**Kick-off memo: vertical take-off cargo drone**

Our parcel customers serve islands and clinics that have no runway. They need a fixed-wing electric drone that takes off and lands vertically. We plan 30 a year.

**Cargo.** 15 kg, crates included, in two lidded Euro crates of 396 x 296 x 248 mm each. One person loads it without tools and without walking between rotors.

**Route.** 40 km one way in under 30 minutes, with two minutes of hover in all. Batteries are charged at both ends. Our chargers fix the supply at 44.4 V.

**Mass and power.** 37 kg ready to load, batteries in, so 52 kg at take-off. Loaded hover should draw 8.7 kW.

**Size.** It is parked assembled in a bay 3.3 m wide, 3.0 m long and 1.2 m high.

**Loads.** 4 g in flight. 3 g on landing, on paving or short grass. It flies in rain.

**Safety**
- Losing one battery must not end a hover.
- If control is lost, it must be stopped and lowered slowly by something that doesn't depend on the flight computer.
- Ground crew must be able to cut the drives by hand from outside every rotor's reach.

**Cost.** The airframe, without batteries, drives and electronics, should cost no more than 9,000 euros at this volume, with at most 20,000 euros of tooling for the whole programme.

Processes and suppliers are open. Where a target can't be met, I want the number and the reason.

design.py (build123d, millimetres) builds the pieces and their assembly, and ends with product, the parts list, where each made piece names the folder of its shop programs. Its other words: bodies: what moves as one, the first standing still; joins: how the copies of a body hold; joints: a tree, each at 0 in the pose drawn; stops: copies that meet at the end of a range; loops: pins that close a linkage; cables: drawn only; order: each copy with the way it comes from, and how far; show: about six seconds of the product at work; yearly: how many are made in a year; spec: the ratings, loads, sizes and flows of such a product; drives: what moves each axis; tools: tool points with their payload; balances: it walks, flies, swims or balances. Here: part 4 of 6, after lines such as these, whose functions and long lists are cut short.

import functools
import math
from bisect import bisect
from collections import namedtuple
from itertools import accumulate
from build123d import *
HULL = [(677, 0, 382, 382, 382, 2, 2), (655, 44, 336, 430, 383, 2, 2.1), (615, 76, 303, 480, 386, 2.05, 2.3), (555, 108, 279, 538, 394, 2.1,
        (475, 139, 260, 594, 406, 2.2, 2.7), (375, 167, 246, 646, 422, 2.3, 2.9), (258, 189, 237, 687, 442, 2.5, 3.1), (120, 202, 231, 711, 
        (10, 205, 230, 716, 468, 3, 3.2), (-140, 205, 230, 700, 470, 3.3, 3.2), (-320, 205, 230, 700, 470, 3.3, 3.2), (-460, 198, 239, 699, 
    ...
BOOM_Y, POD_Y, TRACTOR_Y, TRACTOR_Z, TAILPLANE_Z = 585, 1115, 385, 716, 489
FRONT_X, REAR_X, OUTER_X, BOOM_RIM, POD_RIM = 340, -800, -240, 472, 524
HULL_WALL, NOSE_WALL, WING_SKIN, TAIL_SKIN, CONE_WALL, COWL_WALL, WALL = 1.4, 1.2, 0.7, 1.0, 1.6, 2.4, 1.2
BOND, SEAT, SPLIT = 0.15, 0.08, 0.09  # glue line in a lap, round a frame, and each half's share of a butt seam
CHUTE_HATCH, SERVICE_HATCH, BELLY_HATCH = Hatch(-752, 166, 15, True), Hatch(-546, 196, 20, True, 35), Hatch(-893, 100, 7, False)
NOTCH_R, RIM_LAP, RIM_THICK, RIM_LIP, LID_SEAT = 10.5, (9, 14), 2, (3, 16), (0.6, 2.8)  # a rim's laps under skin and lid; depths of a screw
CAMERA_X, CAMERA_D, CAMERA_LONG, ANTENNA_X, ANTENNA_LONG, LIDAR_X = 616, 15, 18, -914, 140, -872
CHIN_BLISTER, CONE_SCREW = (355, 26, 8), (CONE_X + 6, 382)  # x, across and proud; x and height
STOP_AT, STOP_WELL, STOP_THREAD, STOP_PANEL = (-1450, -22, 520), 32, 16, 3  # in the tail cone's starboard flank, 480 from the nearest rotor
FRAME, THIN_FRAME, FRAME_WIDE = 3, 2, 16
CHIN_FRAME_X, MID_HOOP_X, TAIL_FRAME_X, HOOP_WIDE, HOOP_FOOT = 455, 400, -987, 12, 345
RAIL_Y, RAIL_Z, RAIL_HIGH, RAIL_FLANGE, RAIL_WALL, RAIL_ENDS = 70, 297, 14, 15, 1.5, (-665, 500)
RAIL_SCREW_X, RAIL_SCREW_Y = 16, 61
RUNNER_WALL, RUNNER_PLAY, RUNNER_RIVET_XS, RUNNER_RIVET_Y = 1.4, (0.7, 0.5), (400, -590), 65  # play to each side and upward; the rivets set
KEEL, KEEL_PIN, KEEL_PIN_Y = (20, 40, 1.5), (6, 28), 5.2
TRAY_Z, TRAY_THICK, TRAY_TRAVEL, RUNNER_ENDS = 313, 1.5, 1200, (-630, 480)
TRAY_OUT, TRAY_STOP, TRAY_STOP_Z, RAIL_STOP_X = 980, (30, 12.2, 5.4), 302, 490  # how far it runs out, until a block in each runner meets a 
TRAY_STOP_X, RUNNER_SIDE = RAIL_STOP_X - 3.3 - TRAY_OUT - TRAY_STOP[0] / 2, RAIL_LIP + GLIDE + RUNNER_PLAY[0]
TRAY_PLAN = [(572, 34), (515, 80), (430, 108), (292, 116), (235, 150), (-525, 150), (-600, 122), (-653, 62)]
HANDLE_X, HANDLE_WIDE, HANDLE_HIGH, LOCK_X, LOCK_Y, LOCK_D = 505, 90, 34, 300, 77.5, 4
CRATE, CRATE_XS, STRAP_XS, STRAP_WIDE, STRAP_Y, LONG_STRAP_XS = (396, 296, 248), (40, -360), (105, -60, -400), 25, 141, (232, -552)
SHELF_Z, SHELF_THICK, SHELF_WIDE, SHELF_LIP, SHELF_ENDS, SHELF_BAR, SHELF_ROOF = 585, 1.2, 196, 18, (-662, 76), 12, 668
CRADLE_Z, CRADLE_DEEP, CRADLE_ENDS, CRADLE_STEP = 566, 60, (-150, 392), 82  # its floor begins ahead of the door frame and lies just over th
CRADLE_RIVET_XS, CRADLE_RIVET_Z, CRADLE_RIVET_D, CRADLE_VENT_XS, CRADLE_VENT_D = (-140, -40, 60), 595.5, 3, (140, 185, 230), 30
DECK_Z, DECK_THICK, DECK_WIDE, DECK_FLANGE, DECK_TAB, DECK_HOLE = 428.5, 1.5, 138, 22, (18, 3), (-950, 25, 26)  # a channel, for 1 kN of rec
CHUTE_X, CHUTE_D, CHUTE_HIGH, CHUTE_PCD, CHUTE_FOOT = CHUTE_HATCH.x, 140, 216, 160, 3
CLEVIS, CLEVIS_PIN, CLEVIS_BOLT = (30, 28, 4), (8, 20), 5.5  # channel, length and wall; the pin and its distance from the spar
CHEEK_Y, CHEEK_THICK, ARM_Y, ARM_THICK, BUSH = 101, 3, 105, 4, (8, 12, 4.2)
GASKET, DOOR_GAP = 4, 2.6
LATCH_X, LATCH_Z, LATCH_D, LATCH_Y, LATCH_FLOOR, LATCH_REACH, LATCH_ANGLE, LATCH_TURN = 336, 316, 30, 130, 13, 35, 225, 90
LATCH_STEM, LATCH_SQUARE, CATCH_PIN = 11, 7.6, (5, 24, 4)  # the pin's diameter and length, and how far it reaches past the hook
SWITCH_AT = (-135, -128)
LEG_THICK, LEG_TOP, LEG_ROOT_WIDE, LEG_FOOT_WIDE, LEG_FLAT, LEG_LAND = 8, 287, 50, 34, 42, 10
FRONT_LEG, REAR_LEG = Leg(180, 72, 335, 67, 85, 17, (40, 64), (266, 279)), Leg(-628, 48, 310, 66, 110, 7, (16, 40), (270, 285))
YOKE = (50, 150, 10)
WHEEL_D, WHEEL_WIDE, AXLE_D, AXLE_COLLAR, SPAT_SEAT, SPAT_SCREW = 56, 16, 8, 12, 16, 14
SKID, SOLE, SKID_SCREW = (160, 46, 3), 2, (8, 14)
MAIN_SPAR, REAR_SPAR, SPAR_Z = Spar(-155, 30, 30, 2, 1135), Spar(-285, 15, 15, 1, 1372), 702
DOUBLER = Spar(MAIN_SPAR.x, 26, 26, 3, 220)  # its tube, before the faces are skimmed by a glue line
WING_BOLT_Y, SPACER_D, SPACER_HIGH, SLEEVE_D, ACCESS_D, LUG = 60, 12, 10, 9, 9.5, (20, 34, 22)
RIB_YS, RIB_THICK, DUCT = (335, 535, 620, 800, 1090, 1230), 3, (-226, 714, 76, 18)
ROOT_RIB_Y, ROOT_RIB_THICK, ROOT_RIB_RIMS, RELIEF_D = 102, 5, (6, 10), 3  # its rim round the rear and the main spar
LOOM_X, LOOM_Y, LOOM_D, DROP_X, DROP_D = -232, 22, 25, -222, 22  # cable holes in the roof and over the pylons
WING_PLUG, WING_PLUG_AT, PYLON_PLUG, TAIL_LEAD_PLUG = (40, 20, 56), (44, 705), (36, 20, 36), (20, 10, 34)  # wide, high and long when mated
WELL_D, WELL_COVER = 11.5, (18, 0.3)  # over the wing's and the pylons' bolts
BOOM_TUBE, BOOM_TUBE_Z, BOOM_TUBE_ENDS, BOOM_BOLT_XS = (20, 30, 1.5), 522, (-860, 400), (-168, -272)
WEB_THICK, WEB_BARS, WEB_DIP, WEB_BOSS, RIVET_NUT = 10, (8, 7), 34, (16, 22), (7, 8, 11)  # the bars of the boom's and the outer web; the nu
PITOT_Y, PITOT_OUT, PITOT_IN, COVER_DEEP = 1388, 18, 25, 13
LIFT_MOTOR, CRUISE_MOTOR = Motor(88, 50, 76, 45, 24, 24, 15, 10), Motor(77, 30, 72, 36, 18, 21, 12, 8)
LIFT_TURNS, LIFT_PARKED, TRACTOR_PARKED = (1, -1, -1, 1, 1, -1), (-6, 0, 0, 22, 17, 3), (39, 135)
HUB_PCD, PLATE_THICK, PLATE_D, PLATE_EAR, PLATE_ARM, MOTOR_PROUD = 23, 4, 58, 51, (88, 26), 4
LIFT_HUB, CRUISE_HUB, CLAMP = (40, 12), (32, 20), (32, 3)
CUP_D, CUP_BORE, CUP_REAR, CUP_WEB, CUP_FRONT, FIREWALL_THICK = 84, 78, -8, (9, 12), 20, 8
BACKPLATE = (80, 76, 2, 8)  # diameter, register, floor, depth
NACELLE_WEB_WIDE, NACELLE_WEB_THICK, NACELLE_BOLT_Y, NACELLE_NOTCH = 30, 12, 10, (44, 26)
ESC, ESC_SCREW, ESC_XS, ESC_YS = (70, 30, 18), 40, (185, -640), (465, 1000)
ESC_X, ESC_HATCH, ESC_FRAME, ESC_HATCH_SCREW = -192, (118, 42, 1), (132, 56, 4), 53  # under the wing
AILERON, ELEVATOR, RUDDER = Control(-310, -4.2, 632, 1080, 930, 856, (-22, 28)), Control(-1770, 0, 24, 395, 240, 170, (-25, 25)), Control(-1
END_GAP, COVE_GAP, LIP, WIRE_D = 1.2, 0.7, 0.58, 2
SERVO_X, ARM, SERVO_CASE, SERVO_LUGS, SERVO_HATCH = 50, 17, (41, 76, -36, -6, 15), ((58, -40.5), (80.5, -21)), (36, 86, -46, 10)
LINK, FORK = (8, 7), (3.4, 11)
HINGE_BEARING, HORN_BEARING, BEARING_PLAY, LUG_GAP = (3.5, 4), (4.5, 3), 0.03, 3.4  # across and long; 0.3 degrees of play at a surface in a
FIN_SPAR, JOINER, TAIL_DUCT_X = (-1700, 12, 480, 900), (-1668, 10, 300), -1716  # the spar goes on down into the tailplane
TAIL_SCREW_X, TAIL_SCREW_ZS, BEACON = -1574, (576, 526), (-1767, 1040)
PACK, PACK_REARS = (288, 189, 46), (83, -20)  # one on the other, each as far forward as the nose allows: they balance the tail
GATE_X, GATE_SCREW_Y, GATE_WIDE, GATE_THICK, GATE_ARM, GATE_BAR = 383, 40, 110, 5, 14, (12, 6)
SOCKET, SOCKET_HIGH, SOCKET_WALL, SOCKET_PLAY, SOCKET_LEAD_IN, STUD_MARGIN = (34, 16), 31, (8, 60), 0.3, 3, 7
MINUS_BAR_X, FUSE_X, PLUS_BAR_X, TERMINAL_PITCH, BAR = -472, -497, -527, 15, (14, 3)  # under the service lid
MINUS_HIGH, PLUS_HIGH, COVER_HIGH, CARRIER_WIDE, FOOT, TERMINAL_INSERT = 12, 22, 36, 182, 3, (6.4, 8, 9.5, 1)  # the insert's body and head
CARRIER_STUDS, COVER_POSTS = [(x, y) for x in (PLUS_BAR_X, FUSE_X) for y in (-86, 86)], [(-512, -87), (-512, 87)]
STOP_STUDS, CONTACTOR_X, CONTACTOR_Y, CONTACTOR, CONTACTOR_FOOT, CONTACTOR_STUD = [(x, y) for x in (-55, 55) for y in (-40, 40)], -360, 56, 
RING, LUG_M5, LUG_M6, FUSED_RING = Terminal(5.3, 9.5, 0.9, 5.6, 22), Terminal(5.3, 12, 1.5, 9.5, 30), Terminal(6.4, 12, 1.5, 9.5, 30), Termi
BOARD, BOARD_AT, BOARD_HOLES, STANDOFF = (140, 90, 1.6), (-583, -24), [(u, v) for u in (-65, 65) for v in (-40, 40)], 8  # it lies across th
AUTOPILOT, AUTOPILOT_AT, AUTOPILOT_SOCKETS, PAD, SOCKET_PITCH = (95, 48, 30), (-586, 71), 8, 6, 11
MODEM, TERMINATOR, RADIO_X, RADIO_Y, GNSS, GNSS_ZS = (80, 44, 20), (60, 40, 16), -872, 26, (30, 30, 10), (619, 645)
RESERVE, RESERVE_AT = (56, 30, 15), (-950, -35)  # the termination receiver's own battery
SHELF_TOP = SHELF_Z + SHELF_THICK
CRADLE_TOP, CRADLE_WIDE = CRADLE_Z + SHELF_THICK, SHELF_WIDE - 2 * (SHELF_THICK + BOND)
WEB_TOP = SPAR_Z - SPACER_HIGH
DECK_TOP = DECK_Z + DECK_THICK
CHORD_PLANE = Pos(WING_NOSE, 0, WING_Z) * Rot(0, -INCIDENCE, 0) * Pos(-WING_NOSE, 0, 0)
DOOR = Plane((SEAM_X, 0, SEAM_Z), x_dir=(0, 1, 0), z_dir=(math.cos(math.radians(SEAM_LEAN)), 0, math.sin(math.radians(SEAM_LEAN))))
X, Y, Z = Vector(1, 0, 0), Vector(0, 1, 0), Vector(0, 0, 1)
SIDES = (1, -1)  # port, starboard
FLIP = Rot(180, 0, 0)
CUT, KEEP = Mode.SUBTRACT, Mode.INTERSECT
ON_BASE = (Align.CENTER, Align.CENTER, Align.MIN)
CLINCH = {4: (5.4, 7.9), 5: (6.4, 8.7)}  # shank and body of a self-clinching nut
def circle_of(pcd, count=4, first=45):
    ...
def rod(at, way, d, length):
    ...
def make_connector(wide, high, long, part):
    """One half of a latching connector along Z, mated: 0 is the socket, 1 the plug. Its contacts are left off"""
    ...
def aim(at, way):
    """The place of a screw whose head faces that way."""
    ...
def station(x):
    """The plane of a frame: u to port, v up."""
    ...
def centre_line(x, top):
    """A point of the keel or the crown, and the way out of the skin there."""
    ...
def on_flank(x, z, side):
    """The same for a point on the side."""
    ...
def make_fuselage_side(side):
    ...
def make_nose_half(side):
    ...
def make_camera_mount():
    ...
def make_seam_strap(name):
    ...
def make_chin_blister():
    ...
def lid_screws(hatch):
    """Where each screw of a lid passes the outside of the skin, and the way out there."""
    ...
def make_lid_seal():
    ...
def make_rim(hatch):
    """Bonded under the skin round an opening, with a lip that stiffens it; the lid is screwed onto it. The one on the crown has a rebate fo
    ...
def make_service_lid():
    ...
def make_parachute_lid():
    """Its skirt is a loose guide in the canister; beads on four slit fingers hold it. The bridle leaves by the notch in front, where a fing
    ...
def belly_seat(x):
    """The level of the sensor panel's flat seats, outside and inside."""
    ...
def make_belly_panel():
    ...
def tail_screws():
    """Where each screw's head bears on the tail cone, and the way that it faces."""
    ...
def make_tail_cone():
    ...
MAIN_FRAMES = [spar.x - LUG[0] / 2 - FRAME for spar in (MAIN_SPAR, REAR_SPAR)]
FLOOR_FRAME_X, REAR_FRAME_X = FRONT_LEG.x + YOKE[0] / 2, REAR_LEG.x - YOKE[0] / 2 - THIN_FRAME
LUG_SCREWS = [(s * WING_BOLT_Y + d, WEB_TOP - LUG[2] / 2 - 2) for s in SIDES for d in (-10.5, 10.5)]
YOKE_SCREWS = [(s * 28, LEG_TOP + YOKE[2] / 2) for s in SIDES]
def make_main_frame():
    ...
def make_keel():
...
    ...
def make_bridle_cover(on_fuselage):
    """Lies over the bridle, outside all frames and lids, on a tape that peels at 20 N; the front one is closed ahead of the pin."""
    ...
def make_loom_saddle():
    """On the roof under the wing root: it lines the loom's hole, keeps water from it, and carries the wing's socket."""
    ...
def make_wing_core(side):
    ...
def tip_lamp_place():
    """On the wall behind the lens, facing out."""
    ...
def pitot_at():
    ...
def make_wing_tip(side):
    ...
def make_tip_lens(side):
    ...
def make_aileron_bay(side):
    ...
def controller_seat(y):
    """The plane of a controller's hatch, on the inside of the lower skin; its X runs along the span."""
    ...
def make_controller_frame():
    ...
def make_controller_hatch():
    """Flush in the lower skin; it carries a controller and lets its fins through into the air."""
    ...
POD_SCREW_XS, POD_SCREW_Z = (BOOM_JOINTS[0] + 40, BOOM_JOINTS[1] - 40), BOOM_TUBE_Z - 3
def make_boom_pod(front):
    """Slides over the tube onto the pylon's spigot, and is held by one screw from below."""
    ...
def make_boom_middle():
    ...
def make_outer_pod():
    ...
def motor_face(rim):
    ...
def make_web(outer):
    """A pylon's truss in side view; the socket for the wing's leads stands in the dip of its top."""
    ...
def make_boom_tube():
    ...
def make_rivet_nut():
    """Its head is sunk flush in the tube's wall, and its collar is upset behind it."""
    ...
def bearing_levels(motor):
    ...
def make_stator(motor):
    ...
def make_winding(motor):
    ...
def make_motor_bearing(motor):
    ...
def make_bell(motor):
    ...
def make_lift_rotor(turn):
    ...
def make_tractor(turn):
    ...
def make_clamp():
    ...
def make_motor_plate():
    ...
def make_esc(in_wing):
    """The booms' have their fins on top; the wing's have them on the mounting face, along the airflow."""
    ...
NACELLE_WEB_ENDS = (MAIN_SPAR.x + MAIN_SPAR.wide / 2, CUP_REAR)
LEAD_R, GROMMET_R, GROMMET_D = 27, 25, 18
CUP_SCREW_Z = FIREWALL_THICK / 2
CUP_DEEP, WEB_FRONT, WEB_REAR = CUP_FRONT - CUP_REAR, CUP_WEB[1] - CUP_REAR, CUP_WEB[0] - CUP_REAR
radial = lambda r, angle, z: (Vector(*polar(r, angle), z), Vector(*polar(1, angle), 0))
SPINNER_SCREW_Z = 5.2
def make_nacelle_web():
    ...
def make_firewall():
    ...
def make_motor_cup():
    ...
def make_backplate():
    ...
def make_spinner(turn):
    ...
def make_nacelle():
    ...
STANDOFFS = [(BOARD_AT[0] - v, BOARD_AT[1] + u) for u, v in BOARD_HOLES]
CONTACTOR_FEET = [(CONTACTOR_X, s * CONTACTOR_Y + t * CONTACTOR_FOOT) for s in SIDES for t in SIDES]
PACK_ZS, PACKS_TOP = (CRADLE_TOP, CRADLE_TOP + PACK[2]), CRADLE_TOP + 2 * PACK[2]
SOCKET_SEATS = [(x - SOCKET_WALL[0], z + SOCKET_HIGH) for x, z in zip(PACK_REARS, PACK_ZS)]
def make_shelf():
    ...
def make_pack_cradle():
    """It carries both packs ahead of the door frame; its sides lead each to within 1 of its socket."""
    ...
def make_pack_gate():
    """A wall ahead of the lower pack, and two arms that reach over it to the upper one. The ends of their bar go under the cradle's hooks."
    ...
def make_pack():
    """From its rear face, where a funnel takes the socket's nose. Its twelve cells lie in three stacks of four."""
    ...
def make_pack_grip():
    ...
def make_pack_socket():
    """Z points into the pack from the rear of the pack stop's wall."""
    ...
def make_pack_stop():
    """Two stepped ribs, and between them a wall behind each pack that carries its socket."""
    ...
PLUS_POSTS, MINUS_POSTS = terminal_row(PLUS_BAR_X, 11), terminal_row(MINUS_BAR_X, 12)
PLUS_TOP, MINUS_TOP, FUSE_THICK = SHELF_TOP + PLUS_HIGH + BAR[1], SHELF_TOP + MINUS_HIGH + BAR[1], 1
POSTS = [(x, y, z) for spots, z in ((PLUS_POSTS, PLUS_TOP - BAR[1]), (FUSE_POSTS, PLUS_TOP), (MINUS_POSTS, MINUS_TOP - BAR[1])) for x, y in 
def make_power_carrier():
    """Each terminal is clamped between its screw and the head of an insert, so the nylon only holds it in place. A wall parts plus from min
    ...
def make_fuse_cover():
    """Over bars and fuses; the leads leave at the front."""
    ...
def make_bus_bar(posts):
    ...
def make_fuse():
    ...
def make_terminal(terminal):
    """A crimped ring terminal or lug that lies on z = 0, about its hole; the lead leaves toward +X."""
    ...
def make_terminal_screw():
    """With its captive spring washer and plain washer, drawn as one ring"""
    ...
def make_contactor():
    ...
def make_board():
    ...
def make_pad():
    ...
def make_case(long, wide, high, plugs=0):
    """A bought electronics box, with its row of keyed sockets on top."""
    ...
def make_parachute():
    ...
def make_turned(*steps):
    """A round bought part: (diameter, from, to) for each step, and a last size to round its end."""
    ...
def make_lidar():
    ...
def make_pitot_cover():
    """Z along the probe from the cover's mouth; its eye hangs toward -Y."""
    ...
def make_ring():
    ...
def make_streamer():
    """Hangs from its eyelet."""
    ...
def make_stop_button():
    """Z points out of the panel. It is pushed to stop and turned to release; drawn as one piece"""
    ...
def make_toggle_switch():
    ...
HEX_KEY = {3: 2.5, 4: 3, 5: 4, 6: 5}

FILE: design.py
@functools.cache
def make_screw(name):
    """A screw by its standard name; the origin is the middle of the face that bears on the work, or of a countersunk head's flat top."""
    kind, size = name.split()
    d, length = map(float, size.lstrip("M").split("x"))
    head, high = {"ISO4762": {3: (5.5, 3), 4: (7, 4), 5: (8.5, 5), 6: (10, 6)}, "ISO7380": {3: (5.7, 1.65), 4: (7.6, 2.2), 5: (9.5, 2.75), 6: (10.5, 3.3)},
                  "ISO10642": {3: (6.7, 1.86)}, "TAPPING": {2.2: (4.2, 1.8), 2.9: (5.5, 2.4), 3.5: (6.6, 2.9)}}[kind][d]
    r = head / 2
    crown = {"ISO4762": [(r, 0), (r, 0.9 * high), (0.9 * r, high), (0, high)], "ISO7380": [(r, 0), (r, 0.15 * high), (0.75 * r, 0.65 * high), (0.45 * r, high), (0, high)],
             "ISO10642": [(r, 0), (0, 0)], "TAPPING": [(r, 0), (r, 0.6 * high), (0.66 * r, high), (0, high)]}[kind]
    tip = (0.1 * d, 0.8 * d) if kind == "TAPPING" else (0.38 * d, 0.12 * d)
    with BuildPart() as part:
        with BuildSketch(Plane.XZ):
            Polygon((0, -length), (tip[0], -length), (d / 2, tip[1] - length), (d / 2, -high if kind == "ISO10642" else 0), *crown, align=None)
        revolve()
        with BuildSketch(Plane.XY.offset(crown[-1][1])):
            if kind == "TAPPING":
                Rectangle(0.8 * d, 0.2 * d)
                Rectangle(0.2 * d, 0.8 * d)
            else:
                RegularPolygon((HEX_KEY[d] if kind == "ISO4762" else HEX_KEY[d] * 0.78) / 2, 6, major_radius=False)
        extrude(amount=-0.55 * high, mode=CUT)
    return part.part


def make_bush(bore, *steps):
    """Washers, inserts, standoffs and clinch nuts: (diameter, from, to) for each step."""
    with BuildPart() as part:
        add([rod((0, 0, a), Z, d, b - a) for d, a, b in steps])
        Cylinder(bore / 2, 100, mode=CUT)
    return part.part


def make_clinch_nut(d):
    return make_bush(d, (CLINCH[d][0], -0.9, 0), (CLINCH[d][1], 0, 2))


def make_dowel(d, length):
    with BuildPart() as part:
        Cylinder(d / 2, length, align=ON_BASE)
        chamfer(part.edges().filter_by(GeomType.CIRCLE), d / 10)
    return part.part


def make_rivet(d, grip):
    """A solid rivet as it is set, with a round head at each end."""
    r, high = 0.87 * d, 0.6 * d
    with BuildPart() as part:
        with BuildSketch(Plane.XZ):
            with BuildLine():
                head = ThreePointArc((0, high), (0.6 * r, 0.73 * high), (r, 0))
                tail = ThreePointArc((r, -grip), (0.6 * r, -grip - 0.73 * high), (0, -grip - high))
                Polyline(head @ 1, (d / 2, 0), (d / 2, -grip), tail @ 0)
                Line(tail @ 1, head @ 0)
            make_face()
        revolve()
    return part.part


def make_nut(d, across, high):
    with BuildPart() as part:
        with BuildSketch():
            RegularPolygon(across / 2, 6, major_radius=False)
            Circle(d / 2, mode=CUT)
        extrude(amount=high)
    return part.part


# ================================================================ where each copy stands
HANDS = {"Port": 1, "Starboard": -1}
TRAY_TOP, BOARD_TOP, BOOM_TOP = TRAY_Z + TRAY_THICK, SHELF_Z + STANDOFF + BOARD[2], BOOM_TUBE_Z + BOOM_TUBE[1]
LEGS, SPARS = (FRONT_LEG, REAR_LEG), (MAIN_SPAR, REAR_SPAR)


def either(place):
    """A place to port, and the same to starboard."""
    return [place(side) for side in SIDES]


def half_turn(side):
    return Rot(0, 0, 90 - 90 * side)


def facing(at, x_dir, z_dir):
    return Plane(at, x_dir=x_dir, z_dir=z_dir).location


def pattern(parents, spots, z=0.0, turn=Location()):
    return [parent * Pos(x, y, z) * turn for parent in parents for x, y in spots]


def upright_plates(y, thick):
    """A plate that is drawn in side view, with its inner face that far to port and to starboard."""
    return [Plane.XZ.offset(-y - thick).location, Plane.XZ.offset(y).location]


def pair(half):
    return [(half, 0), (-half, 0)]


LIFTS = [(x, side * y, rim) for x, y, rim in ((FRONT_X, BOOM_Y, BOOM_RIM), (REAR_X, BOOM_Y, BOOM_RIM), (OUTER_X, POD_Y, POD_RIM)) for side in SIDES]
LIFT_BASES = [Pos(x, y, motor_face(rim)) * FLIP for x, y, rim in LIFTS]
LIFT_BELLS = [base * Rot(0, 0, -angle) for base, angle in zip(LIFT_BASES, LIFT_PARKED)]
LIFT_HUBS = [bell * Pos(0, 0, LIFT_MOTOR.high) for bell in LIFT_BELLS]
CUPS = either(lambda s: facing((CUP_REAR, s * TRACTOR_Y, TRACTOR_Z), Y, X))
CRUISE_BASES = [cup * Pos(0, 0, WEB_FRONT) for cup in CUPS]
CRUISE_BELLS = [base * Rot(0, 0, angle) for base, angle in zip(CRUISE_BASES, TRACTOR_PARKED)]
CRUISE_HUBS = [bell * Pos(0, 0, CRUISE_MOTOR.high) for bell in CRUISE_BELLS]
BOOMS, PODS = either(lambda s: Pos(0, s * BOOM_Y, 0)), either(lambda s: Pos(0, s * POD_Y, 0))
ESC_SEATS = [controller_seat(s * y) for s in SIDES for y in ESC_YS]
BOOM_ESCS = [boom * Pos(x, 0, BOOM_TOP) for boom in BOOMS for x in ESC_XS]
PIVOTS, BRAKES = (either(lambda s: aim((x, s * CHEEK_Y, z), Y * s)) for x, z in HINGE_STUDS)
ARM_FACE = ARM_Y + ARM_THICK - CHEEK_Y
LID_SCREWS = lid_screws(SERVICE_HATCH) + lid_screws(BELLY_HATCH)
RECEIVERS = [Pos(x, 0, z) for x, z in zip((MID_HOOP_X - GNSS[0] / 2 - 0.1, REAR_FRAME_X + THIN_FRAME + GNSS[0] / 2 + 0.1), GNSS_ZS)]
AXLES = either(lambda s: facing((FRONT_LEG.x, s * (foot_y(FRONT_LEG) + LEG_THICK / 2 + SPAT_SEAT), WHEEL_D / 2), X, Y * s))
SKIDS = either(lambda s: Pos(REAR_LEG.x, s * foot_y(REAR_LEG), 0) * half_turn(s))
LATCHES = either(lambda s: facing((LATCH_X, s * LATCH_Y, LATCH_Z), latch_plane(0, 90 * (s > 0)).x_dir, Y * s))
PACKS, PACK_SOCKETS = [Pos(x, 0, z) for x, z in zip(PACK_REARS, PACK_ZS)], [facing((x, 0, z), Y, X) for x, z in SOCKET_SEATS]
PITOTS = either(lambda s: facing((pitot_at().X, s * PITOT_Y, pitot_at().Z), Y, X))
LAMP = tip_lamp_place()
LAMPS = either(lambda s: facing(*((v.X, s * v.Y, v.Z) for v in (LAMP.origin, LAMP.x_dir, LAMP.z_dir))))
CAMERA, LIDAR, ANTENNA = aim(*centre_line(CAMERA_X, True)), Pos(LIDAR_X, 0, belly_seat(LIDAR_X)[1]), aim((ANTENNA_X, 0, belly_seat(ANTENNA_X)[0]), -Z)
SWITCH = DOOR.location * Pos(*SWITCH_AT, -DOOR_GAP / 2)
STOP = aim(STOP_AT, -Y)
WING_PLUGS = either(lambda s: facing((LOOM_X, s * WING_PLUG_AT[0], WING_PLUG_AT[1] + WING_PLUG[1] / 2), -X * s, Y * s))
PYLON_PLUGS = [pylon * Pos(DROP_X, 0, WEB_TOP - WEB_DIP) for pylon in BOOMS + PODS]
TAIL_LEAD = facing((TAIL_BRIDGE[1] - TAIL_LEAD_PLUG[2] / 2, 0, TAIL_BRIDGE[2] + TAIL_LEAD_PLUG[1] / 2), Y, X)
CLEVIS_BOLTS = [aim(CLEVIS_AT + Z * s * CLEVIS_BOLT, X) for s in SIDES]
CONTACTORS = either(lambda s: Pos(CONTACTOR_X, s * CONTACTOR_Y, SHELF_TOP))
PACK_POLES, BAR_POLES = ([contactor * Pos(way * CONTACTOR_STUD, 0, CONTACTOR[2]) for contactor in CONTACTORS] for way in SIDES)
# The terminals of one kind of lead, port first: so many posts from the middle
on_fuse = lambda *ks: [Pos(FUSE_X, s * k * TERMINAL_PITCH, PLUS_TOP + FUSE_THICK) for s in SIDES for k in ks]
on_minus = lambda *ks: [Pos(MINUS_BAR_X, s * (k - 0.5) * TERMINAL_PITCH, MINUS_TOP) for s in SIDES for k in ks]
BRANCHES = (2, 3, 4, 5)
RINGS, LUGS = on_fuse(*BRANCHES) + on_minus(*BRANCHES, 6) + [Pos(PLUS_BAR_X, 0, PLUS_TOP)], on_fuse(1) + on_minus(1)
# Each control surface: its sizes, the chord plane that it lies in, and its hand
Surface = namedtuple("Surface", "name control plane side")
SURFACES = [*(Surface(f"{hand} aileron", AILERON, AILERON_PLANE, -s) for hand, s in HANDS.items()),
            *(Surface(f"{hand} elevator", ELEVATOR, Pos(0, 0, TAILPLANE_Z), s) for hand, s in HANDS.items()), Surface("Rudder", RUDDER, FIN_PLANE, -1)]
LINKAGES = [plane * Pos(c.hinge, side * c.link, c.rise) for _, c, plane, side in SURFACES]
WIRES = [plane * aim((c.hinge, side * wire_ends(c)[0], c.rise), Y * side) for _, c, plane, side in SURFACES]

PLACES = {
    "Main frame": [station(x).location for x in MAIN_FRAMES],
    "Wing lug": [Pos(spar.x, s * WING_BOLT_Y, WEB_TOP) for spar in SPARS for s in SIDES],
    "Lug screw": pattern([station(x).location for x in MAIN_FRAMES], LUG_SCREWS, 0, FLIP),
    "Yoke": [Pos(leg.x, 0, LEG_TOP) * half_turn(way) for leg, way in zip(LEGS, SIDES)],
    "Yoke screw": pattern([station(FLOOR_FRAME_X).location], YOKE_SCREWS, THIN_FRAME) + pattern([station(REAR_FRAME_X).location], YOKE_SCREWS, 0, FLIP),
    "Keel pin": [aim((leg.x - way * (YOKE[0] + KEEL_PIN[1]) / 2 - way * 0.3, s * KEEL_PIN_Y, LEG_TOP + YOKE[2] / 2), X * way) for leg, way in zip(LEGS, SIDES) for s in SIDES],
    "Cone screw": [aim(*on_flank(*CONE_SCREW, s)) * Pos(0, 0, SEAT) for s in SIDES],
    "Runner rivet": [Pos(x, s * RUNNER_RIVET_Y, TRAY_TOP) for x in RUNNER_RIVET_XS for s in SIDES],
    "Tray stop": either(lambda s: Pos(TRAY_STOP_X, s * (RAIL_Y + RUNNER_SIDE), TRAY_STOP_Z) * half_turn(s)),
    "Tray stop screw": either(lambda s: aim((TRAY_STOP_X, s * (RAIL_Y + RUNNER_SIDE + RUNNER_WALL), TRAY_STOP_Z), Y * s)),
    "Rail stop screw": either(lambda s: aim((RAIL_STOP_X, s * RAIL_Y, TRAY_STOP_Z), Y * s)),
    "Rail screw": pattern([Pos(leg.x, s * RAIL_SCREW_Y, 0) for leg in LEGS for s in SIDES], pair(RAIL_SCREW_X), RAIL_Z + RAIL_WALL),
    "Deck nut": pattern([Pos(CHUTE_X, 0, 0)], circle_of(CHUTE_PCD), DECK_Z, FLIP),
    "Parachute screw": pattern([Pos(CHUTE_X, 0, 0)], circle_of(CHUTE_PCD), DECK_TOP + CHUTE_FOOT),
    "Lidar screw": pattern([LIDAR * Rot(0, 0, 90)], pair(16), 2),
    "Lid insert": [aim(at - out * LID_SEAT[1], out) for at, out in LID_SCREWS],
    "Lid screw": [aim(at - out * LID_SEAT[0], out) for at, out in LID_SCREWS],
    "Hinge cheek": upright_plates(CHEEK_Y, CHEEK_THICK),
    "Hinge arm": upright_plates(ARM_Y, ARM_THICK),
    "Hinge stud": [stud for studs in zip(PIVOTS, BRAKES) for stud in studs],
    "Hinge bush": [pivot * Pos(0, 0, CHEEK_THICK) for pivot in PIVOTS],
    "Friction washer": [brake * Pos(0, 0, z) for brake in BRAKES for z in (CHEEK_THICK, ARM_FACE)],
    "Hinge washer": [at for pivot, brake in zip(PIVOTS, BRAKES) for at in (pivot * Pos(0, 0, ARM_Y - CHEEK_Y + BUSH[2]), brake * Pos(0, 0, ARM_FACE + 1))],
    "Disc spring": [brake * Pos(0, 0, ARM_FACE + 2) for brake in BRAKES],
    "Hinge nut": [at for pivot, brake in zip(PIVOTS, BRAKES) for at in (pivot * Pos(0, 0, ARM_Y - CHEEK_Y + BUSH[2] + 1), brake * Pos(0, 0, ARM_FACE + 2.5))],
    "Cradle rivet": [aim((x, s * SHELF_WIDE / 2, CRADLE_RIVET_Z), Y * s) for s in SIDES for x in CRADLE_RIVET_XS],
    "Gate nut": either(lambda s: Pos(GATE_X, s * GATE_SCREW_Y, CRADLE_Z) * FLIP),
    "Gate screw": either(lambda s: Pos(GATE_X, s * GATE_SCREW_Y, CRADLE_TOP + GATE_THICK)),
    "Latch knob": LATCHES,
    "Latch spring": [latch * Pos(0, 0, LATCH_FLOOR) for latch in LATCHES],
    "Latch hook": [latch_plane(y).location for y in (LATCH_Y, HOOK_THICK - LATCH_Y)],
    "Latch washer": [latch * Pos(0, 0, -HOOK_THICK) * FLIP for latch in LATCHES],
    "Latch screw": [latch * Pos(0, 0, -HOOK_THICK - 1) * FLIP for latch in LATCHES],
    "Catch pin": either(lambda s: aim(CATCH_AT + Y * s * CATCH_FOOT, Y * s)),
    "Handle screw": either(lambda s: aim((HANDLE_X, s * HANDLE_WIDE / 2, TRAY_Z), -Z)),
    "Crate": [Pos(x, 0, TRAY_TOP) * half_turn(way) for x, way in zip(CRATE_XS, SIDES)],
    "Cross strap": [Pos(x, 0, TRAY_TOP) * Rot(0, 0, -90) for x in STRAP_XS],
    "Front leg": either(lambda s: Pos(FRONT_LEG.x, 0, 0) * half_turn(s)),
    "Rear leg": either(lambda s: Pos(REAR_LEG.x, 0, 0) * half_turn(s)),

    "Leg bolt": [aim((leg.x, s * y, LEG_TOP - LEG_THICK), -Z) for leg in LEGS for s in SIDES for y in leg.bolts],
    "Axle": [axle * Pos(0, 0, -SPAT_SEAT) for axle in AXLES],
    "Spat screw": [axle * Pos(0, 0, SPAT_SCREW) for axle in AXLES],
    "Axle bolt": [axle * Pos(0, 0, -SPAT_SEAT - LEG_THICK) * FLIP for axle in AXLES],
    "Wheel hub": AXLES, "Tyre": AXLES, "Skid": SKIDS, "Sole": SKIDS,
    "Skid screw": [skid * aim((s * SKID_SCREW[0], LEG_THICK / 2 + 4, SKID_SCREW[1]), Y) for skid in SKIDS for s in SIDES],
    "Root rib": upright_plates(ROOT_RIB_Y, ROOT_RIB_THICK),
    **{f"Rib {n + 1}": upright_plates(y, RIB_THICK) for n, y in enumerate(RIB_YS)},
    **{name: [Pos(spar.x, s * y, WEB_TOP) for y in (WING_BOLT_Y, BOOM_Y, POD_Y) for s in SIDES] for name, spar in zip(("Main spacer", "Rear spacer"), SPARS)},
    "Front wing bolt": either(lambda s: Pos(MAIN_SPAR.x, s * WING_BOLT_Y, SPAR_Z + MAIN_SPAR.high)),
    "Rear wing bolt": either(lambda s: Pos(REAR_SPAR.x, s * WING_BOLT_Y, SPAR_Z + REAR_SPAR.high)),
    "Front pylon bolt": [pylon * Pos(MAIN_SPAR.x, 0, SPAR_Z + MAIN_SPAR.high) for pylon in BOOMS + PODS],
    "Rear pylon bolt": [pylon * Pos(REAR_SPAR.x, 0, SPAR_Z + REAR_SPAR.high) for pylon in BOOMS + PODS],
    "Well cover": [on_wing(spar.x, s * y) for y in (WING_BOLT_Y, BOOM_Y, POD_Y) for s in SIDES for spar in SPARS],
    "Clevis bolt": [bolt * Pos(0, 0, MAIN_SPAR.wall) for bolt in CLEVIS_BOLTS],
    "Clevis nut": [bolt * Pos(0, 0, -CLEVIS[2]) * FLIP for bolt in CLEVIS_BOLTS],
    "Loom saddle": either(lambda s: Pos(LOOM_X, 0, 0) * half_turn(s)),
    "Wing socket": WING_PLUGS, "Wing plug": WING_PLUGS, "Pylon socket": PYLON_PLUGS, "Pylon plug": PYLON_PLUGS,
    "Satellite receiver": RECEIVERS,
    "Tip lamp": LAMPS, "Pitot probe": PITOTS,
    "Pitot cover": [probe * Pos(0, 0, PITOT_OUT - COVER_DEEP) for probe in PITOTS],
    "Key ring": [probe * Pos(0, -20.5, PITOT_OUT - COVER_DEEP + 5.5) for probe in PITOTS],
    "Streamer": [Pos(probe.position + Vector(PITOT_OUT - COVER_DEEP + 5.5, 0, -34.6)) * Rot(0, 0, 90) for probe in PITOTS],
    "Servo case": [at * Rot(90 - 90 * surface.side, 0, 0) for at, surface in zip(LINKAGES, SURFACES)],
    "Servo output": [at * Pos(SERVO_X, 0, 0) * half_turn(surface.side) for at, surface in zip(LINKAGES, SURFACES)],
    "Servo screw": [at * Pos(x, surface.side * y, 2.5) for at, surface in zip(LINKAGES, SURFACES) for x, y in SERVO_LUGS],
    "Link": [at * Pos(0, 0, ARM) for at in LINKAGES],
    "Link pin": [at * aim((x, -surface.side * LINK[0] / 2, ARM), Y * surface.side) for at, surface in zip(LINKAGES, SURFACES) for x in (0, SERVO_X)],
    "Aileron wire": WIRES[:2], "Elevator wire": WIRES[2:4], "Rudder wire": WIRES[4:],
    "Hinge bearing": [plane * aim((c.hinge, side * (y + way * HINGE_BEARING[1]), c.rise), -Y * side * way) for _, c, plane, side in SURFACES for y, way in bearing_seats(c)],
    "Horn bearing": [at * aim((0, -HORN_BEARING[1] / 2, ARM), Y) for at in LINKAGES],
    "Tail screw": [aim(*screw) for screw in tail_screws()],
    "Tail insert": [aim(at - out * TAIL_INSERT_SUNK, out) for at, out in tail_screws()],
    "Front pod": BOOMS, "Rear pod": BOOMS, "Boom pylon": BOOMS, "Boom tube": BOOMS, "Outer pod": PODS,
    "Boom web": [boom * Plane.XZ.offset(-WEB_THICK / 2).location for boom in BOOMS],
    "Outer web": [pod * Plane.XZ.offset(-WEB_THICK / 2).location for pod in PODS],
    "Boom bolt": [boom * aim((x, 0, BOOM_TOP - BOOM_TUBE[2]), -Z) for boom in BOOMS for x in BOOM_BOLT_XS],
    "Rivet nut": [boom * Pos(x + s * PLATE_EAR, 0, BOOM_TUBE_Z) for boom in BOOMS for x in (FRONT_X, REAR_X) for s in SIDES],
    "Pod screw": [boom * aim((x, 0, POD_SCREW_Z), -Z) for boom in BOOMS for x in POD_SCREW_XS],
    "Wing controller": ESC_SEATS, "Boom controller": BOOM_ESCS,
    "Controller screw": pattern(BOOM_ESCS, pair(ESC_SCREW), 2),
    "Controller frame": ESC_SEATS,
    "Controller hatch": [seat * Pos(0, 0, -ESC_HATCH[2]) for seat in ESC_SEATS],
    "Controller stud": pattern(ESC_SEATS, pair(ESC_SCREW), -ESC_HATCH[2]),
    "Controller nut": pattern(ESC_SEATS, pair(ESC_SCREW), 2),
    "Hatch insert": pattern(ESC_SEATS, pair(ESC_HATCH_SCREW), 0, FLIP),
    "Hatch screw": pattern(ESC_SEATS, pair(ESC_HATCH_SCREW), -ESC_HATCH[2], FLIP),
    "Motor plate": [base * FLIP for base in LIFT_BASES],
    "Plate screw": pattern(LIFT_BASES, pair(PLATE_EAR)),
    "Lift motor screw": pattern(LIFT_BASES, circle_of(LIFT_MOTOR.base_pcd), -PLATE_THICK, FLIP),
    "Lift stator": LIFT_BASES, "Lift winding": LIFT_BASES, "Lift bell": LIFT_BELLS,
    "Lift bearing": [base * Pos(0, 0, z) for base in LIFT_BASES for z in bearing_levels(LIFT_MOTOR)],
    "Right-hand rotor": [hub for hub, turn in zip(LIFT_HUBS, LIFT_TURNS) if turn < 0],
    "Left-hand rotor": [hub for hub, turn in zip(LIFT_HUBS, LIFT_TURNS) if turn > 0],
    "Clamp plate": [hub * Pos(0, 0, LIFT_HUB[1]) for hub in LIFT_HUBS] + [hub * Pos(0, 0, BACKPLATE[2] + CRUISE_HUB[1]) for hub in CRUISE_HUBS],
    "Rotor screw": pattern(LIFT_HUBS, circle_of(HUB_PCD), LIFT_HUB[1] + CLAMP[1]),
    "Nacelle": either(lambda s: Pos(0, s * TRACTOR_Y, 0)),
    "Nacelle web": either(lambda s: Pos(0, s * TRACTOR_Y, TRACTOR_Z - NACELLE_WEB_THICK / 2)),
    "Nacelle bolt": pattern(CUPS, pair(NACELLE_BOLT_Y), NACELLE_WEB_ENDS[0] - MAIN_SPAR.wall - CUP_REAR, FLIP),
    "Firewall": CUPS, "Motor cup": CUPS,
    "Grommet": pattern(CUPS, [(0, GROMMET_R)]),
    "Firewall screw": pattern(CUPS, pair(NACELLE_BOLT_Y), FIREWALL_THICK),
    "Cup screw": [cup * aim(*radial(CUP_D / 2 - 0.05, angle, CUP_SCREW_Z)) for cup in CUPS for angle in (45, 135, 225, 315)],
    "Cruise motor screw": pattern(CUPS, circle_of(CRUISE_MOTOR.base_pcd), WEB_REAR, FLIP),
    "Cruise stator": CRUISE_BASES, "Cruise winding": CRUISE_BASES, "Cruise bell": CRUISE_BELLS, "Backplate": CRUISE_HUBS,
    "Cruise bearing": [base * Pos(0, 0, z) for base in CRUISE_BASES for z in bearing_levels(CRUISE_MOTOR)],
    "Tractor screw": pattern(CRUISE_HUBS, circle_of(HUB_PCD), BACKPLATE[2] + CRUISE_HUB[1] + CLAMP[1]),
    "Spinner screw": [hub * aim(*radial(BACKPLATE[0] / 2, angle, SPINNER_SCREW_Z)) for hub in CRUISE_HUBS for angle in (90, 270)],
    "Pack": PACKS, "Pack grip": PACKS, "Pack socket": PACK_SOCKETS,
    "Socket screw": pattern(PACK_SOCKETS, pair(SOCKET[0] / 2 + 6), -3, FLIP),
    "Carrier stud": [Pos(x, y, SHELF_Z) for x, y in CARRIER_STUDS + STOP_STUDS],
    "Carrier nut": [Pos(x, y, SHELF_TOP + FOOT) for x, y in CARRIER_STUDS + STOP_STUDS],
    "Terminal insert": [Pos(post) for post in POSTS],
    "Main fuse": [at * Pos((PLUS_BAR_X - FUSE_X) / 2, 0, -FUSE_THICK) for at in on_fuse(1)],
    "Branch fuse": [at * Pos((PLUS_BAR_X - FUSE_X) / 2, 0, -FUSE_THICK) for at in on_fuse(*BRANCHES)],
    "Ring terminal": RINGS, "Bar lug": LUGS,
    "Terminal screw": [at * Pos(PLUS_BAR_X - FUSE_X, 0, 0) for at in on_fuse(1, *BRANCHES)] + [at * Pos(0, 0, kind.thick) for kind, row in ((RING, RINGS), (LUG_M5, LUGS)) for at in row],
    "Cover screw": [Pos(x, y, SHELF_TOP + COVER_HIGH + WALL) for x, y in COVER_POSTS],
    "Contactor": CONTACTORS,
    "Contactor stud": [Pos(x, y, SHELF_Z) for x, y in CONTACTOR_FEET],
    "Contactor nut": [Pos(x, y, SHELF_TOP + FOOT) for x, y in CONTACTOR_FEET],
    "Pole lug": PACK_POLES + [pole * Rot(0, 0, -130 * s) for pole, s in zip(BAR_POLES, SIDES)],
    "Feed terminal": [pole * Pos(0, 0, LUG_M6.thick) * Rot(0, 0, 90 * s) for pole, s in zip(PACK_POLES, SIDES)],
    "Pole nut": [pole * Pos(0, 0, LUG_M6.thick + FUSED_RING.thick) for pole in PACK_POLES] + [pole * Pos(0, 0, LUG_M6.thick) for pole in BAR_POLES],
    "Standoff": [Pos(x, y, SHELF_Z) for x, y in STANDOFFS],
    "Board screw": [Pos(x, y, BOARD_TOP) for x, y in STANDOFFS],
}
# Screws that go into metal are set with thread locker, which is not drawn
SCREWS = {"Lug screw": "ISO4762 M4x12", "Yoke screw": "ISO4762 M4x10", "Rail screw": "ISO7380 M4x10", "Parachute screw": "ISO4762 M5x8", "Lidar screw": "TAPPING 2.2x6.5",
          "Lid screw": "ISO7380 M3x6", "Hatch screw": "ISO7380 M3x6", "Pod screw": "TAPPING 2.9x9.5", "Gate screw": "ISO4762 M4x10", "Latch screw": "TAPPING 3.5x13", "Handle screw": "TAPPING 3.5x13",
          "Leg bolt": "ISO4762 M6x16", "Axle bolt": "ISO7380 M5x16", "Spat screw": "ISO7380 M5x12", "Skid screw": "ISO7380 M4x10", "Front wing bolt": "ISO4762 M6x55", "Rear wing bolt": "ISO4762 M6x40",
          "Front pylon bolt": "ISO7380 M5x50", "Rear pylon bolt": "ISO4762 M5x35", "Servo screw": "TAPPING 2.2x9.5", "Tail screw": "ISO7380 M4x8", "Boom bolt": "ISO4762 M5x12",
          "Controller screw": "TAPPING 2.9x6.5", "Plate screw": "ISO4762 M5x16", "Lift motor screw": "ISO4762 M4x10", "Cone screw": "TAPPING 2.2x6.5",
          "Rotor screw": "ISO4762 M3x20", "Nacelle bolt": "ISO4762 M5x12", "Firewall screw": "ISO4762 M5x18", "Cup screw": "ISO10642 M3x10", "Cruise motor screw": "ISO4762 M4x8",
          "Tractor screw": "ISO4762 M3x30", "Spinner screw": "ISO7380 M3x6", "Socket screw": "TAPPING 2.2x9.5", "Clevis bolt": "ISO4762 M5x10", "Cover screw": "TAPPING 2.9x9.5",
          "Board screw": "ISO7380 M3x6", "Tray stop screw": "TAPPING 2.9x9.5", "Rail stop screw": "TAPPING 3.5x9.5"}


def copies(name, piece=None):
    piece = make_screw(SCREWS[name]) if piece is None else piece
    return [place * piece for place in PLACES[name]]


if __name__ == "__main__":
    assembly = Compound(children=[
        Location() * make_fuselage_side(1),  # Port side
        Location() * make_fuselage_side(-1),  # Starboard side
        Location() * make_seam_strap("Keel strap"),  # Keel strap
        Location() * make_seam_strap("Roof strap"),  # Roof strap
        Location() * make_seam_strap("Rear roof strap"),  # Rear roof strap
        Location() * make_chin_blister(),  # Chin blister
        Pos(0, RAIL_Y, RAIL_Z) * make_rail(1),  # Port rail
        Pos(0, -RAIL_Y, RAIL_Z) * make_rail(-1),  # Starboard rail
        Pos(0, RAIL_Y, RAIL_Z) * make_glide(1),  # Port glide
        Pos(0, -RAIL_Y, RAIL_Z) * make_glide(-1),  # Starboard glide
        Pos(RAIL_ENDS[1], RAIL_Y, RAIL_Z) * make_rail_guide(1),  # Port rail guide
        Pos(RAIL_ENDS[1], -RAIL_Y, RAIL_Z) * make_rail_guide(-1),  # Starboard rail guide
        Location() * make_keel(),  # Keel
        *copies("Keel pin", make_dowel(*KEEL_PIN)),  # Keel pin
        *copies("Main frame", make_main_frame()),  # Main frame
        station(FLOOR_FRAME_X).location * make_floor_frame(FLOOR_FRAME_X),  # Floor frame
        station(CHIN_FRAME_X).location * make_floor_frame(CHIN_FRAME_X),  # Chin frame
        station(REAR_FRAME_X).location * make_rear_frame(),  # Rear frame
        station(TAIL_FRAME_X).location * make_tail_frame(),  # Tail frame
        DOOR_FRAME.location * make_door_frame(),  # Door frame
        Pos(0, 0, DECK_Z) * make_deck(),  # Deck
        *copies("Wing lug", make_wing_lug()),  # Wing lug
        *copies("Lug screw"),  # Lug screw
        *copies("Yoke", make_yoke()),  # Yoke
        *copies("Yoke screw"),  # Yoke screw
        *copies("Rail screw"),  # Rail screw
        Pos(CHUTE_X, 0, DECK_TOP) * make_parachute(),  # Parachute
        *copies("Deck nut", make_clinch_nut(5)),  # Deck nut
        *copies("Parachute screw"),  # Parachute screw
        Location() * make_parachute_lid(),  # Parachute lid
        Location() * make_bridle_cover(True),  # Rear bridle cover
        Location() * make_bridle_cover(False),  # Front bridle cover
        Pos(CLEVIS_AT) * make_clevis(),  # Clevis
        aim(CLEVIS_AT + Vector(-CLEVIS_PIN[1], -CLEVIS[0] / 2, 0), Y) * make_dowel(CLEVIS_PIN[0], CLEVIS[0]),  # Clevis pin
        *copies("Clevis nut", make_clinch_nut(5)),  # Clevis nut
        *copies("Clevis bolt"),  # Clevis bolt
        Location() * make_rim(SERVICE_HATCH),  # Service rim
        Location() * make_lid_seal(),  # Lid seal
        Location() * make_service_lid(),  # Service lid
        Location() * make_rim(BELLY_HATCH),  # Belly rim
        *copies("Lid insert", make_bush(3, (4, -4, 0))),  # Lid insert
        *copies("Lid screw"),  # Lid screw
        Pos(RADIO_X, RADIO_Y, DECK_TOP) * make_case(*MODEM, 2),  # Radio modem
        Pos(RADIO_X, -RADIO_Y, DECK_TOP) * make_case(*TERMINATOR, 3),  # Termination receiver
        Pos(*RESERVE_AT, DECK_TOP) * make_case(*RESERVE),  # Reserve battery
        Location() * make_belly_panel(),  # Belly panel
        LIDAR * make_lidar(),  # Lidar
        *copies("Lidar screw"),  # Lidar screw
        ANTENNA * make_turned((6, -22, 0), (13, 0, 28), (9, 28, ANTENNA_LONG), 4),  # Antenna
        Pos(ANTENNA_X, 0, belly_seat(ANTENNA_X)[1]) * make_nut(6, 10, 3),  # Antenna nut
        SWITCH * make_toggle_switch(),  # Master switch
        SWITCH * make_nut(6, 10, 3),  # Switch nut
        STOP * make_stop_button(),  # Stop button
        STOP * Pos(0, 0, -STOP_PANEL - 4) * make_nut(STOP_THREAD, 19, 4),  # Button nut
        DOOR_FRAME.offset(THIN_FRAME).location * make_gasket(),  # Gasket
        *copies("Hinge cheek", make_hinge_cheek()),  # Hinge cheek
        *copies("Hinge stud", make_turned((5, 0, 20), 0.5)),  # Hinge stud
        *copies("Hinge bush", make_hinge_bush()),  # Hinge bush
        *copies("Hinge arm", make_hinge_arm()),  # Hinge arm
        *copies("Friction washer", make_bush(5.3, (10, 0, 1))),  # Friction washer
        *copies("Hinge washer", make_bush(5.3, (10, 0, 1))),  # Hinge washer
        *copies("Disc spring", make_bush(5.2, (10, 0, 0.5))),  # Disc spring
        *copies("Hinge nut", make_nut(5, 8, 6.2)),  # Hinge nut
        Location() * make_nose_half(1),  # Port nose
        Location() * make_nose_half(-1),  # Starboard nose
        Location() * make_seam_strap("Brow strap"),  # Brow strap
        Location() * make_seam_strap("Nose tip strap"),  # Nose tip strap
        DOOR_HOOP.location * make_hoop(True),  # Door hoop
        station(MID_HOOP_X).location * make_hoop(False),  # Nose hoop
        Location() * make_camera_mount(),  # Camera mount
        CAMERA * make_turned((CAMERA_D - 0.3, -CAMERA_LONG, 2), 4),  # Camera
        Location() * make_latch_cup(1),  # Port latch cup
        Location() * make_latch_cup(-1),  # Starboard latch cup
        *copies("Latch knob", make_latch_knob()),  # Latch knob
        *copies("Latch spring", make_bush(LATCH_STEM + 0.4, (20, 0, 0.8))),  # Latch spring
        *copies("Latch hook", make_hook()),  # Latch hook
        *copies("Latch washer", make_bush(4.3, (12, 0, 1))),  # Latch washer
        *copies("Latch screw"),  # Latch screw
        Location() * make_keeper(1),  # Port keeper
        Location() * make_keeper(-1),  # Starboard keeper
        *copies("Catch pin", make_dowel(*CATCH_PIN[:2])),  # Catch pin
        Pos(0, 0, TRAY_Z) * make_tray(),  # Tray
        Pos(0, RAIL_Y, RAIL_Z) * make_runner(1),  # Port runner
        Pos(0, -RAIL_Y, RAIL_Z) * make_runner(-1),  # Starboard runner
        *copies("Runner rivet", make_rivet(3, 3)),  # Runner rivet
        *copies("Tray stop", make_tray_stop()),  # Tray stop
        *copies("Tray stop screw"),  # Tray stop screw
        *copies("Rail stop screw"),  # Rail stop screw
        Pos(HANDLE_X, 0, TRAY_TOP) * make_handle(),  # Handle
        *copies("Handle screw"),  # Handle screw
        Pos(LOCK_X, LOCK_Y, TRAY_TOP) * make_lock_pin(),  # Lock pin
        *copies("Crate", make_crate()),  # Crate
        *copies("Cross strap", make_strap(STRAP_Y + 1, CRATE[1] / 2, CRATE[2] - 6, max(y for _, y in TRAY_PLAN))),  # Cross strap
        Pos(sum(LONG_STRAP_XS) / 2, 0, TRAY_TOP) * make_strap((LONG_STRAP_XS[0] - LONG_STRAP_XS[1]) / 2 - 2, (CRATE_XS[0] - CRATE_XS[1] + CRATE[0]) / 2, CRATE[2] - 5),  # Long strap
        *copies("Front leg", make_leg(FRONT_LEG)),  # Front leg
        *copies("Rear leg", make_leg(REAR_LEG)),  # Rear leg
        *copies("Leg bolt"),  # Leg bolt
        Pos(AXLES[0].position) * make_spat(1),  # Port spat
        Pos(AXLES[1].position) * make_spat(-1),  # Starboard spat
        *copies("Axle", make_axle()),  # Axle
        *copies("Spat screw"),  # Spat screw
        *copies("Axle bolt"),  # Axle bolt
        *copies("Wheel hub", make_wheel_hub()),  # Wheel hub
        *copies("Tyre", make_tyre()),  # Tyre
        *copies("Skid", make_skid()),  # Skid
        *copies("Sole", make_sole()),  # Sole
        *copies("Skid screw"),  # Skid screw
        Location() * make_spar(MAIN_SPAR),  # Main spar
        Pos(DOUBLER.x, 0, SPAR_Z + MAIN_SPAR.high / 2) * make_spar_doubler(),  # Spar doubler
        Location() * make_spar(REAR_SPAR),  # Rear spar
        Location() * make_wing_root(1),  # Port wing root
        Location() * make_wing_root(-1),  # Starboard wing root
        *copies("Root rib", make_root_rib()),  # Root rib
        *copies("Rib 1", make_rib(RIB_YS[0])),  # Rib 1
        *copies("Rib 2", make_rib(RIB_YS[1])),  # Rib 2
        *copies("Rib 3", make_rib(RIB_YS[2])),  # Rib 3
        *copies("Rib 4", make_rib(RIB_YS[3])),  # Rib 4
        *copies("Rib 5", make_rib(RIB_YS[4])),  # Rib 5
        *copies("Rib 6", make_rib(RIB_YS[5])),  # Rib 6
        CHORD_PLANE * make_wing_skin(1, 1),  # Port upper skin
        CHORD_PLANE * make_wing_skin(1, -1),  # Starboard upper skin
        CHORD_PLANE * make_wing_skin(-1, 1),  # Port lower skin
        CHORD_PLANE * make_wing_skin(-1, -1),  # Starboard lower skin
        Location() * make_wing_core(1),  # Port wing core
        Location() * make_wing_core(-1),  # Starboard wing core
        Location() * make_wing_tip(1),  # Port wing tip
        Location() * make_wing_tip(-1),  # Starboard wing tip
        Location() * make_tip_lens(1),  # Port tip lens
        Location() * make_tip_lens(-1),  # Starboard tip lens
        *copies("Tip lamp", make_case(14, 4.4, 2.7)),  # Tip lamp
        *copies("Pitot probe", make_turned((6, -PITOT_IN, PITOT_OUT), 2)),  # Pitot probe
        *copies("Pitot cover", make_pitot_cover()),  # Pitot cover
        *copies("Key ring", make_ring()),  # Key ring
        *copies("Streamer", make_streamer()),  # Streamer
        *copies("Satellite receiver", make_case(*GNSS)),  # Satellite receiver
        *copies("Main spacer", make_spacer(MAIN_SPAR)),  # Main spacer
        *copies("Rear spacer", make_spacer(REAR_SPAR)),  # Rear spacer
        *copies("Front wing bolt"),  # Front wing bolt
        *copies("Rear wing bolt"),  # Rear wing bolt
        *copies("Front pylon bolt"),  # Front pylon bolt
        *copies("Rear pylon bolt"),  # Rear pylon bolt
        *copies("Well cover", make_turned((WELL_COVER[0], 0, WELL_COVER[1]), 0)),  # Well cover
        *copies("Loom saddle", make_loom_saddle()),  # Loom saddle
        *copies("Wing socket", make_connector(*WING_PLUG, 0)),  # Wing socket
        *copies("Wing plug", make_connector(*WING_PLUG, 1)),  # Wing plug
        *copies("Pylon socket", make_connector(*PYLON_PLUG, 0)),  # Pylon socket
        *copies("Pylon plug", make_connector(*PYLON_PLUG, 1)),  # Pylon plug
        AILERON_PLANE * make_aileron_bay(-1),  # Port aileron bay

        AILERON_PLANE * make_aileron_bay(1),  # Starboard aileron bay
        AILERON_PLANE * make_surface(AILERON, -1),  # Port aileron
        AILERON_PLANE * make_surface(AILERON, 1),  # Starboard aileron
        AILERON_PLANE * make_servo_cover(AILERON, -1),  # Port aileron cover
        AILERON_PLANE * make_servo_cover(AILERON, 1),  # Starboard aileron cover
        *copies("Aileron wire", make_hinge_wire(AILERON)),  # Aileron wire
        *copies("Servo case", make_servo_case()),  # Servo case
        *copies("Servo output", make_servo_output()),  # Servo output
        *copies("Servo screw"),  # Servo screw
        *copies("Link", make_link()),  # Link
        *copies("Link pin", make_dowel(3, LINK[0])),  # Link pin
        *copies("Hinge bearing", make_bush(WIRE_D + BEARING_PLAY, (HINGE_BEARING[0], 0, HINGE_BEARING[1]))),  # Hinge bearing
        *copies("Horn bearing", make_bush(3 + BEARING_PLAY, (HORN_BEARING[0], 0, HORN_BEARING[1]))),  # Horn bearing
        Location() * make_tail_cone(),  # Tail cone
        *copies("Cone screw"),  # Cone screw
        Location() * make_tail_pod(),  # Tail pod
        *copies("Tail screw"),  # Tail screw
        *copies("Tail insert", make_bush(4, (5, -6, 0))),  # Tail insert
        TAIL_LEAD * make_connector(*TAIL_LEAD_PLUG, 0),  # Tail socket
        TAIL_LEAD * make_connector(*TAIL_LEAD_PLUG, 1),  # Tail plug
        Location() * make_fin(),  # Fin
        Pos(FIN_SPAR[0], 0, FIN_SPAR[2]) * make_tube(FIN_SPAR[1], 1, FIN_SPAR[3] - FIN_SPAR[2]),  # Fin spar
        FIN_PLANE * make_surface(RUDDER, -1),  # Rudder
        FIN_PLANE * make_servo_cover(RUDDER, -1),  # Rudder cover
        *copies("Rudder wire", make_hinge_wire(RUDDER)),  # Rudder wire
        Pos(0, 0, TAILPLANE_Z) * make_tailplane(1),  # Port tailplane
        Pos(0, 0, TAILPLANE_Z) * make_tailplane(-1),  # Starboard tailplane
        aim((JOINER[0], -JOINER[2], TAILPLANE_Z), Y) * make_tube(JOINER[1], 1, 2 * JOINER[2]),  # Tailplane joiner
        Pos(0, 0, TAILPLANE_Z) * make_surface(ELEVATOR, 1),  # Port elevator
        Pos(0, 0, TAILPLANE_Z) * make_surface(ELEVATOR, -1),  # Starboard elevator
        Pos(0, 0, TAILPLANE_Z) * make_servo_cover(ELEVATOR, 1),  # Port elevator cover
        Pos(0, 0, TAILPLANE_Z) * make_servo_cover(ELEVATOR, -1),  # Starboard elevator cover
        *copies("Elevator wire", make_hinge_wire(ELEVATOR)),  # Elevator wire
        Pos(BEACON[0], 0, BEACON[1] - 7) * make_turned((5, -13, 0), (9.2, 0, 13), 4),  # Beacon
        aim((HULL[-1][0], 0, HULL[-1][4]), -X) * make_turned((5, -5, 0), (12, 0, 8), 5),  # Tail light
        *copies("Boom tube", make_boom_tube()),  # Boom tube
        *copies("Rivet nut", make_rivet_nut()),  # Rivet nut
        *copies("Boom pylon", make_boom_middle()),  # Boom pylon
        *copies("Front pod", make_boom_pod(True)),  # Front pod
        *copies("Rear pod", make_boom_pod(False)),  # Rear pod
        *copies("Pod screw"),  # Pod screw
        *copies("Boom web", make_web(False)),  # Boom web
        *copies("Boom bolt"),  # Boom bolt
        *copies("Outer pod", make_outer_pod()),  # Outer pod
        *copies("Outer web", make_web(True)),  # Outer web
        *copies("Wing controller", make_esc(True)),  # Wing controller
        *copies("Boom controller", make_esc(False)),  # Boom controller
        *copies("Controller screw"),  # Controller screw
        *copies("Controller frame", make_controller_frame()),  # Controller frame
        *copies("Controller hatch", make_controller_hatch()),  # Controller hatch
        *copies("Controller stud", make_turned((3, 0, 8), 0.3)),  # Controller stud
        *copies("Controller nut", make_nut(3, 5.5, 4)),  # Controller nut
        *copies("Hatch insert", make_bush(3, (4, -4, 0))),  # Hatch insert
        *copies("Hatch screw"),  # Hatch screw
        *copies("Motor plate", make_motor_plate()),  # Motor plate
        *copies("Plate screw"),  # Plate screw
        *copies("Lift motor screw"),  # Lift motor screw
        *copies("Lift stator", make_stator(LIFT_MOTOR)),  # Lift stator
        *copies("Lift winding", make_winding(LIFT_MOTOR)),  # Lift winding
        *copies("Lift bearing", make_motor_bearing(LIFT_MOTOR)),  # Lift bearing
        *copies("Lift bell", make_bell(LIFT_MOTOR)),  # Lift bell
        *copies("Right-hand rotor", make_lift_rotor(-1)),  # Right-hand rotor
        *copies("Left-hand rotor", make_lift_rotor(1)),  # Left-hand rotor
        *copies("Clamp plate", make_clamp()),  # Clamp plate
        *copies("Rotor screw"),  # Rotor screw
        *copies("Nacelle", make_nacelle()),  # Nacelle
        *copies("Nacelle web", make_nacelle_web()),  # Nacelle web
        *copies("Nacelle bolt"),  # Nacelle bolt
        *copies("Firewall", make_firewall()),  # Firewall
        *copies("Firewall screw"),  # Firewall screw
        *copies("Grommet", make_bush(GROMMET_D - 4, (GROMMET_D + 2, -1.5, 0), (GROMMET_D, 0, FIREWALL_THICK), (GROMMET_D + 2, FIREWALL_THICK, FIREWALL_THICK + 1.5))),  # Grommet
        *copies("Motor cup", make_motor_cup()),  # Motor cup
        *copies("Cup screw"),  # Cup screw
        *copies("Cruise motor screw"),  # Cruise motor screw
        *copies("Cruise stator", make_stator(CRUISE_MOTOR)),  # Cruise stator
        *copies("Cruise winding", make_winding(CRUISE_MOTOR)),  # Cruise winding
        *copies("Cruise bearing", make_motor_bearing(CRUISE_MOTOR)),  # Cruise bearing
        *copies("Cruise bell", make_bell(CRUISE_MOTOR)),  # Cruise bell
        *copies("Backplate", make_backplate()),  # Backplate
        CRUISE_HUBS[0] * Pos(0, 0, BACKPLATE[2]) * make_tractor(1),  # Port tractor
        CRUISE_HUBS[1] * Pos(0, 0, BACKPLATE[2]) * make_tractor(-1),  # Starboard tractor
        *copies("Tractor screw"),  # Tractor screw
        CRUISE_HUBS[0] * make_spinner(1),  # Port spinner
        CRUISE_HUBS[1] * make_spinner(-1),  # Starboard spinner
        *copies("Spinner screw"),  # Spinner screw
        Pos(0, 0, SHELF_Z) * make_shelf(),  # Shelf
        Location() * make_pack_stop(),  # Pack stop
        Pos(0, 0, CRADLE_Z) * make_pack_cradle(),  # Pack cradle
        *copies("Cradle rivet", make_rivet(CRADLE_RIVET_D, 2 * SHELF_THICK + BOND)),  # Cradle rivet
        *copies("Gate nut", make_clinch_nut(4)),  # Gate nut
        Location() * make_pack_gate(),  # Pack gate
        *copies("Gate screw"),  # Gate screw
        *copies("Pack", make_pack()),  # Pack
        *copies("Pack grip", make_pack_grip()),  # Pack grip
        *copies("Pack socket", make_pack_socket()),  # Pack socket
        *copies("Socket screw"),  # Socket screw
        Location() * make_power_carrier(),  # Power carrier
        *copies("Carrier stud", make_turned((3, 0, 10), 0.3)),  # Carrier stud
        *copies("Carrier nut", make_nut(3, 5.5, 4)),  # Carrier nut
        *copies("Terminal insert", make_bush(5, (TERMINAL_INSERT[0], -TERMINAL_INSERT[2], 0), (TERMINAL_INSERT[1], -TERMINAL_INSERT[3], 0))),  # Terminal insert
        Pos(PLUS_BAR_X, 0, PLUS_TOP - BAR[1]) * make_bus_bar(PLUS_POSTS),  # Plus bar
        Pos(MINUS_BAR_X, 0, MINUS_TOP - BAR[1]) * make_bus_bar(MINUS_POSTS),  # Minus bar
        *copies("Main fuse", make_fuse()),  # Main fuse
        *copies("Branch fuse", make_fuse()),  # Branch fuse
        *copies("Ring terminal", make_terminal(RING)),  # Ring terminal
        *copies("Bar lug", make_terminal(LUG_M5)),  # Bar lug
        *copies("Terminal screw", make_terminal_screw()),  # Terminal screw
        Location() * make_fuse_cover(),  # Fuse cover
        *copies("Cover screw"),  # Cover screw
        *copies("Contactor", make_contactor()),  # Contactor
        *copies("Contactor stud", make_turned((4, 0, 10), 0.4)),  # Contactor stud
        *copies("Contactor nut", make_nut(4, 7, 5)),  # Contactor nut
        *copies("Pole lug", make_terminal(LUG_M6)),  # Pole lug
        *copies("Feed terminal", make_terminal(FUSED_RING)),  # Feed terminal
        *copies("Pole nut", make_nut(6, 10, 7)),  # Pole nut
        *copies("Standoff", make_bush(3, (4.2, 0, STANDOFF))),  # Standoff
        Pos(*BOARD_AT, SHELF_Z + STANDOFF) * Rot(0, 0, 90) * make_board(),  # Power board
        *copies("Board screw"),  # Board screw
        Pos(*AUTOPILOT_AT, SHELF_TOP) * make_pad(),  # Autopilot pad
        Pos(*AUTOPILOT_AT, SHELF_TOP + PAD) * make_case(*AUTOPILOT, AUTOPILOT_SOCKETS),  # Autopilot
    ])


# ================================================================ harness
# A black or grey signal lead has two to eleven cores in one jacket, and a keyed plug; it is drawn as one line
LANE, LOOM_LANE, BEND = 4.1, 4.6, 3.3  # from wire to wire in the wing and through the roof; bend radius in diameters
OVER_COVER = SHELF_TOP + COVER_HIGH + 5
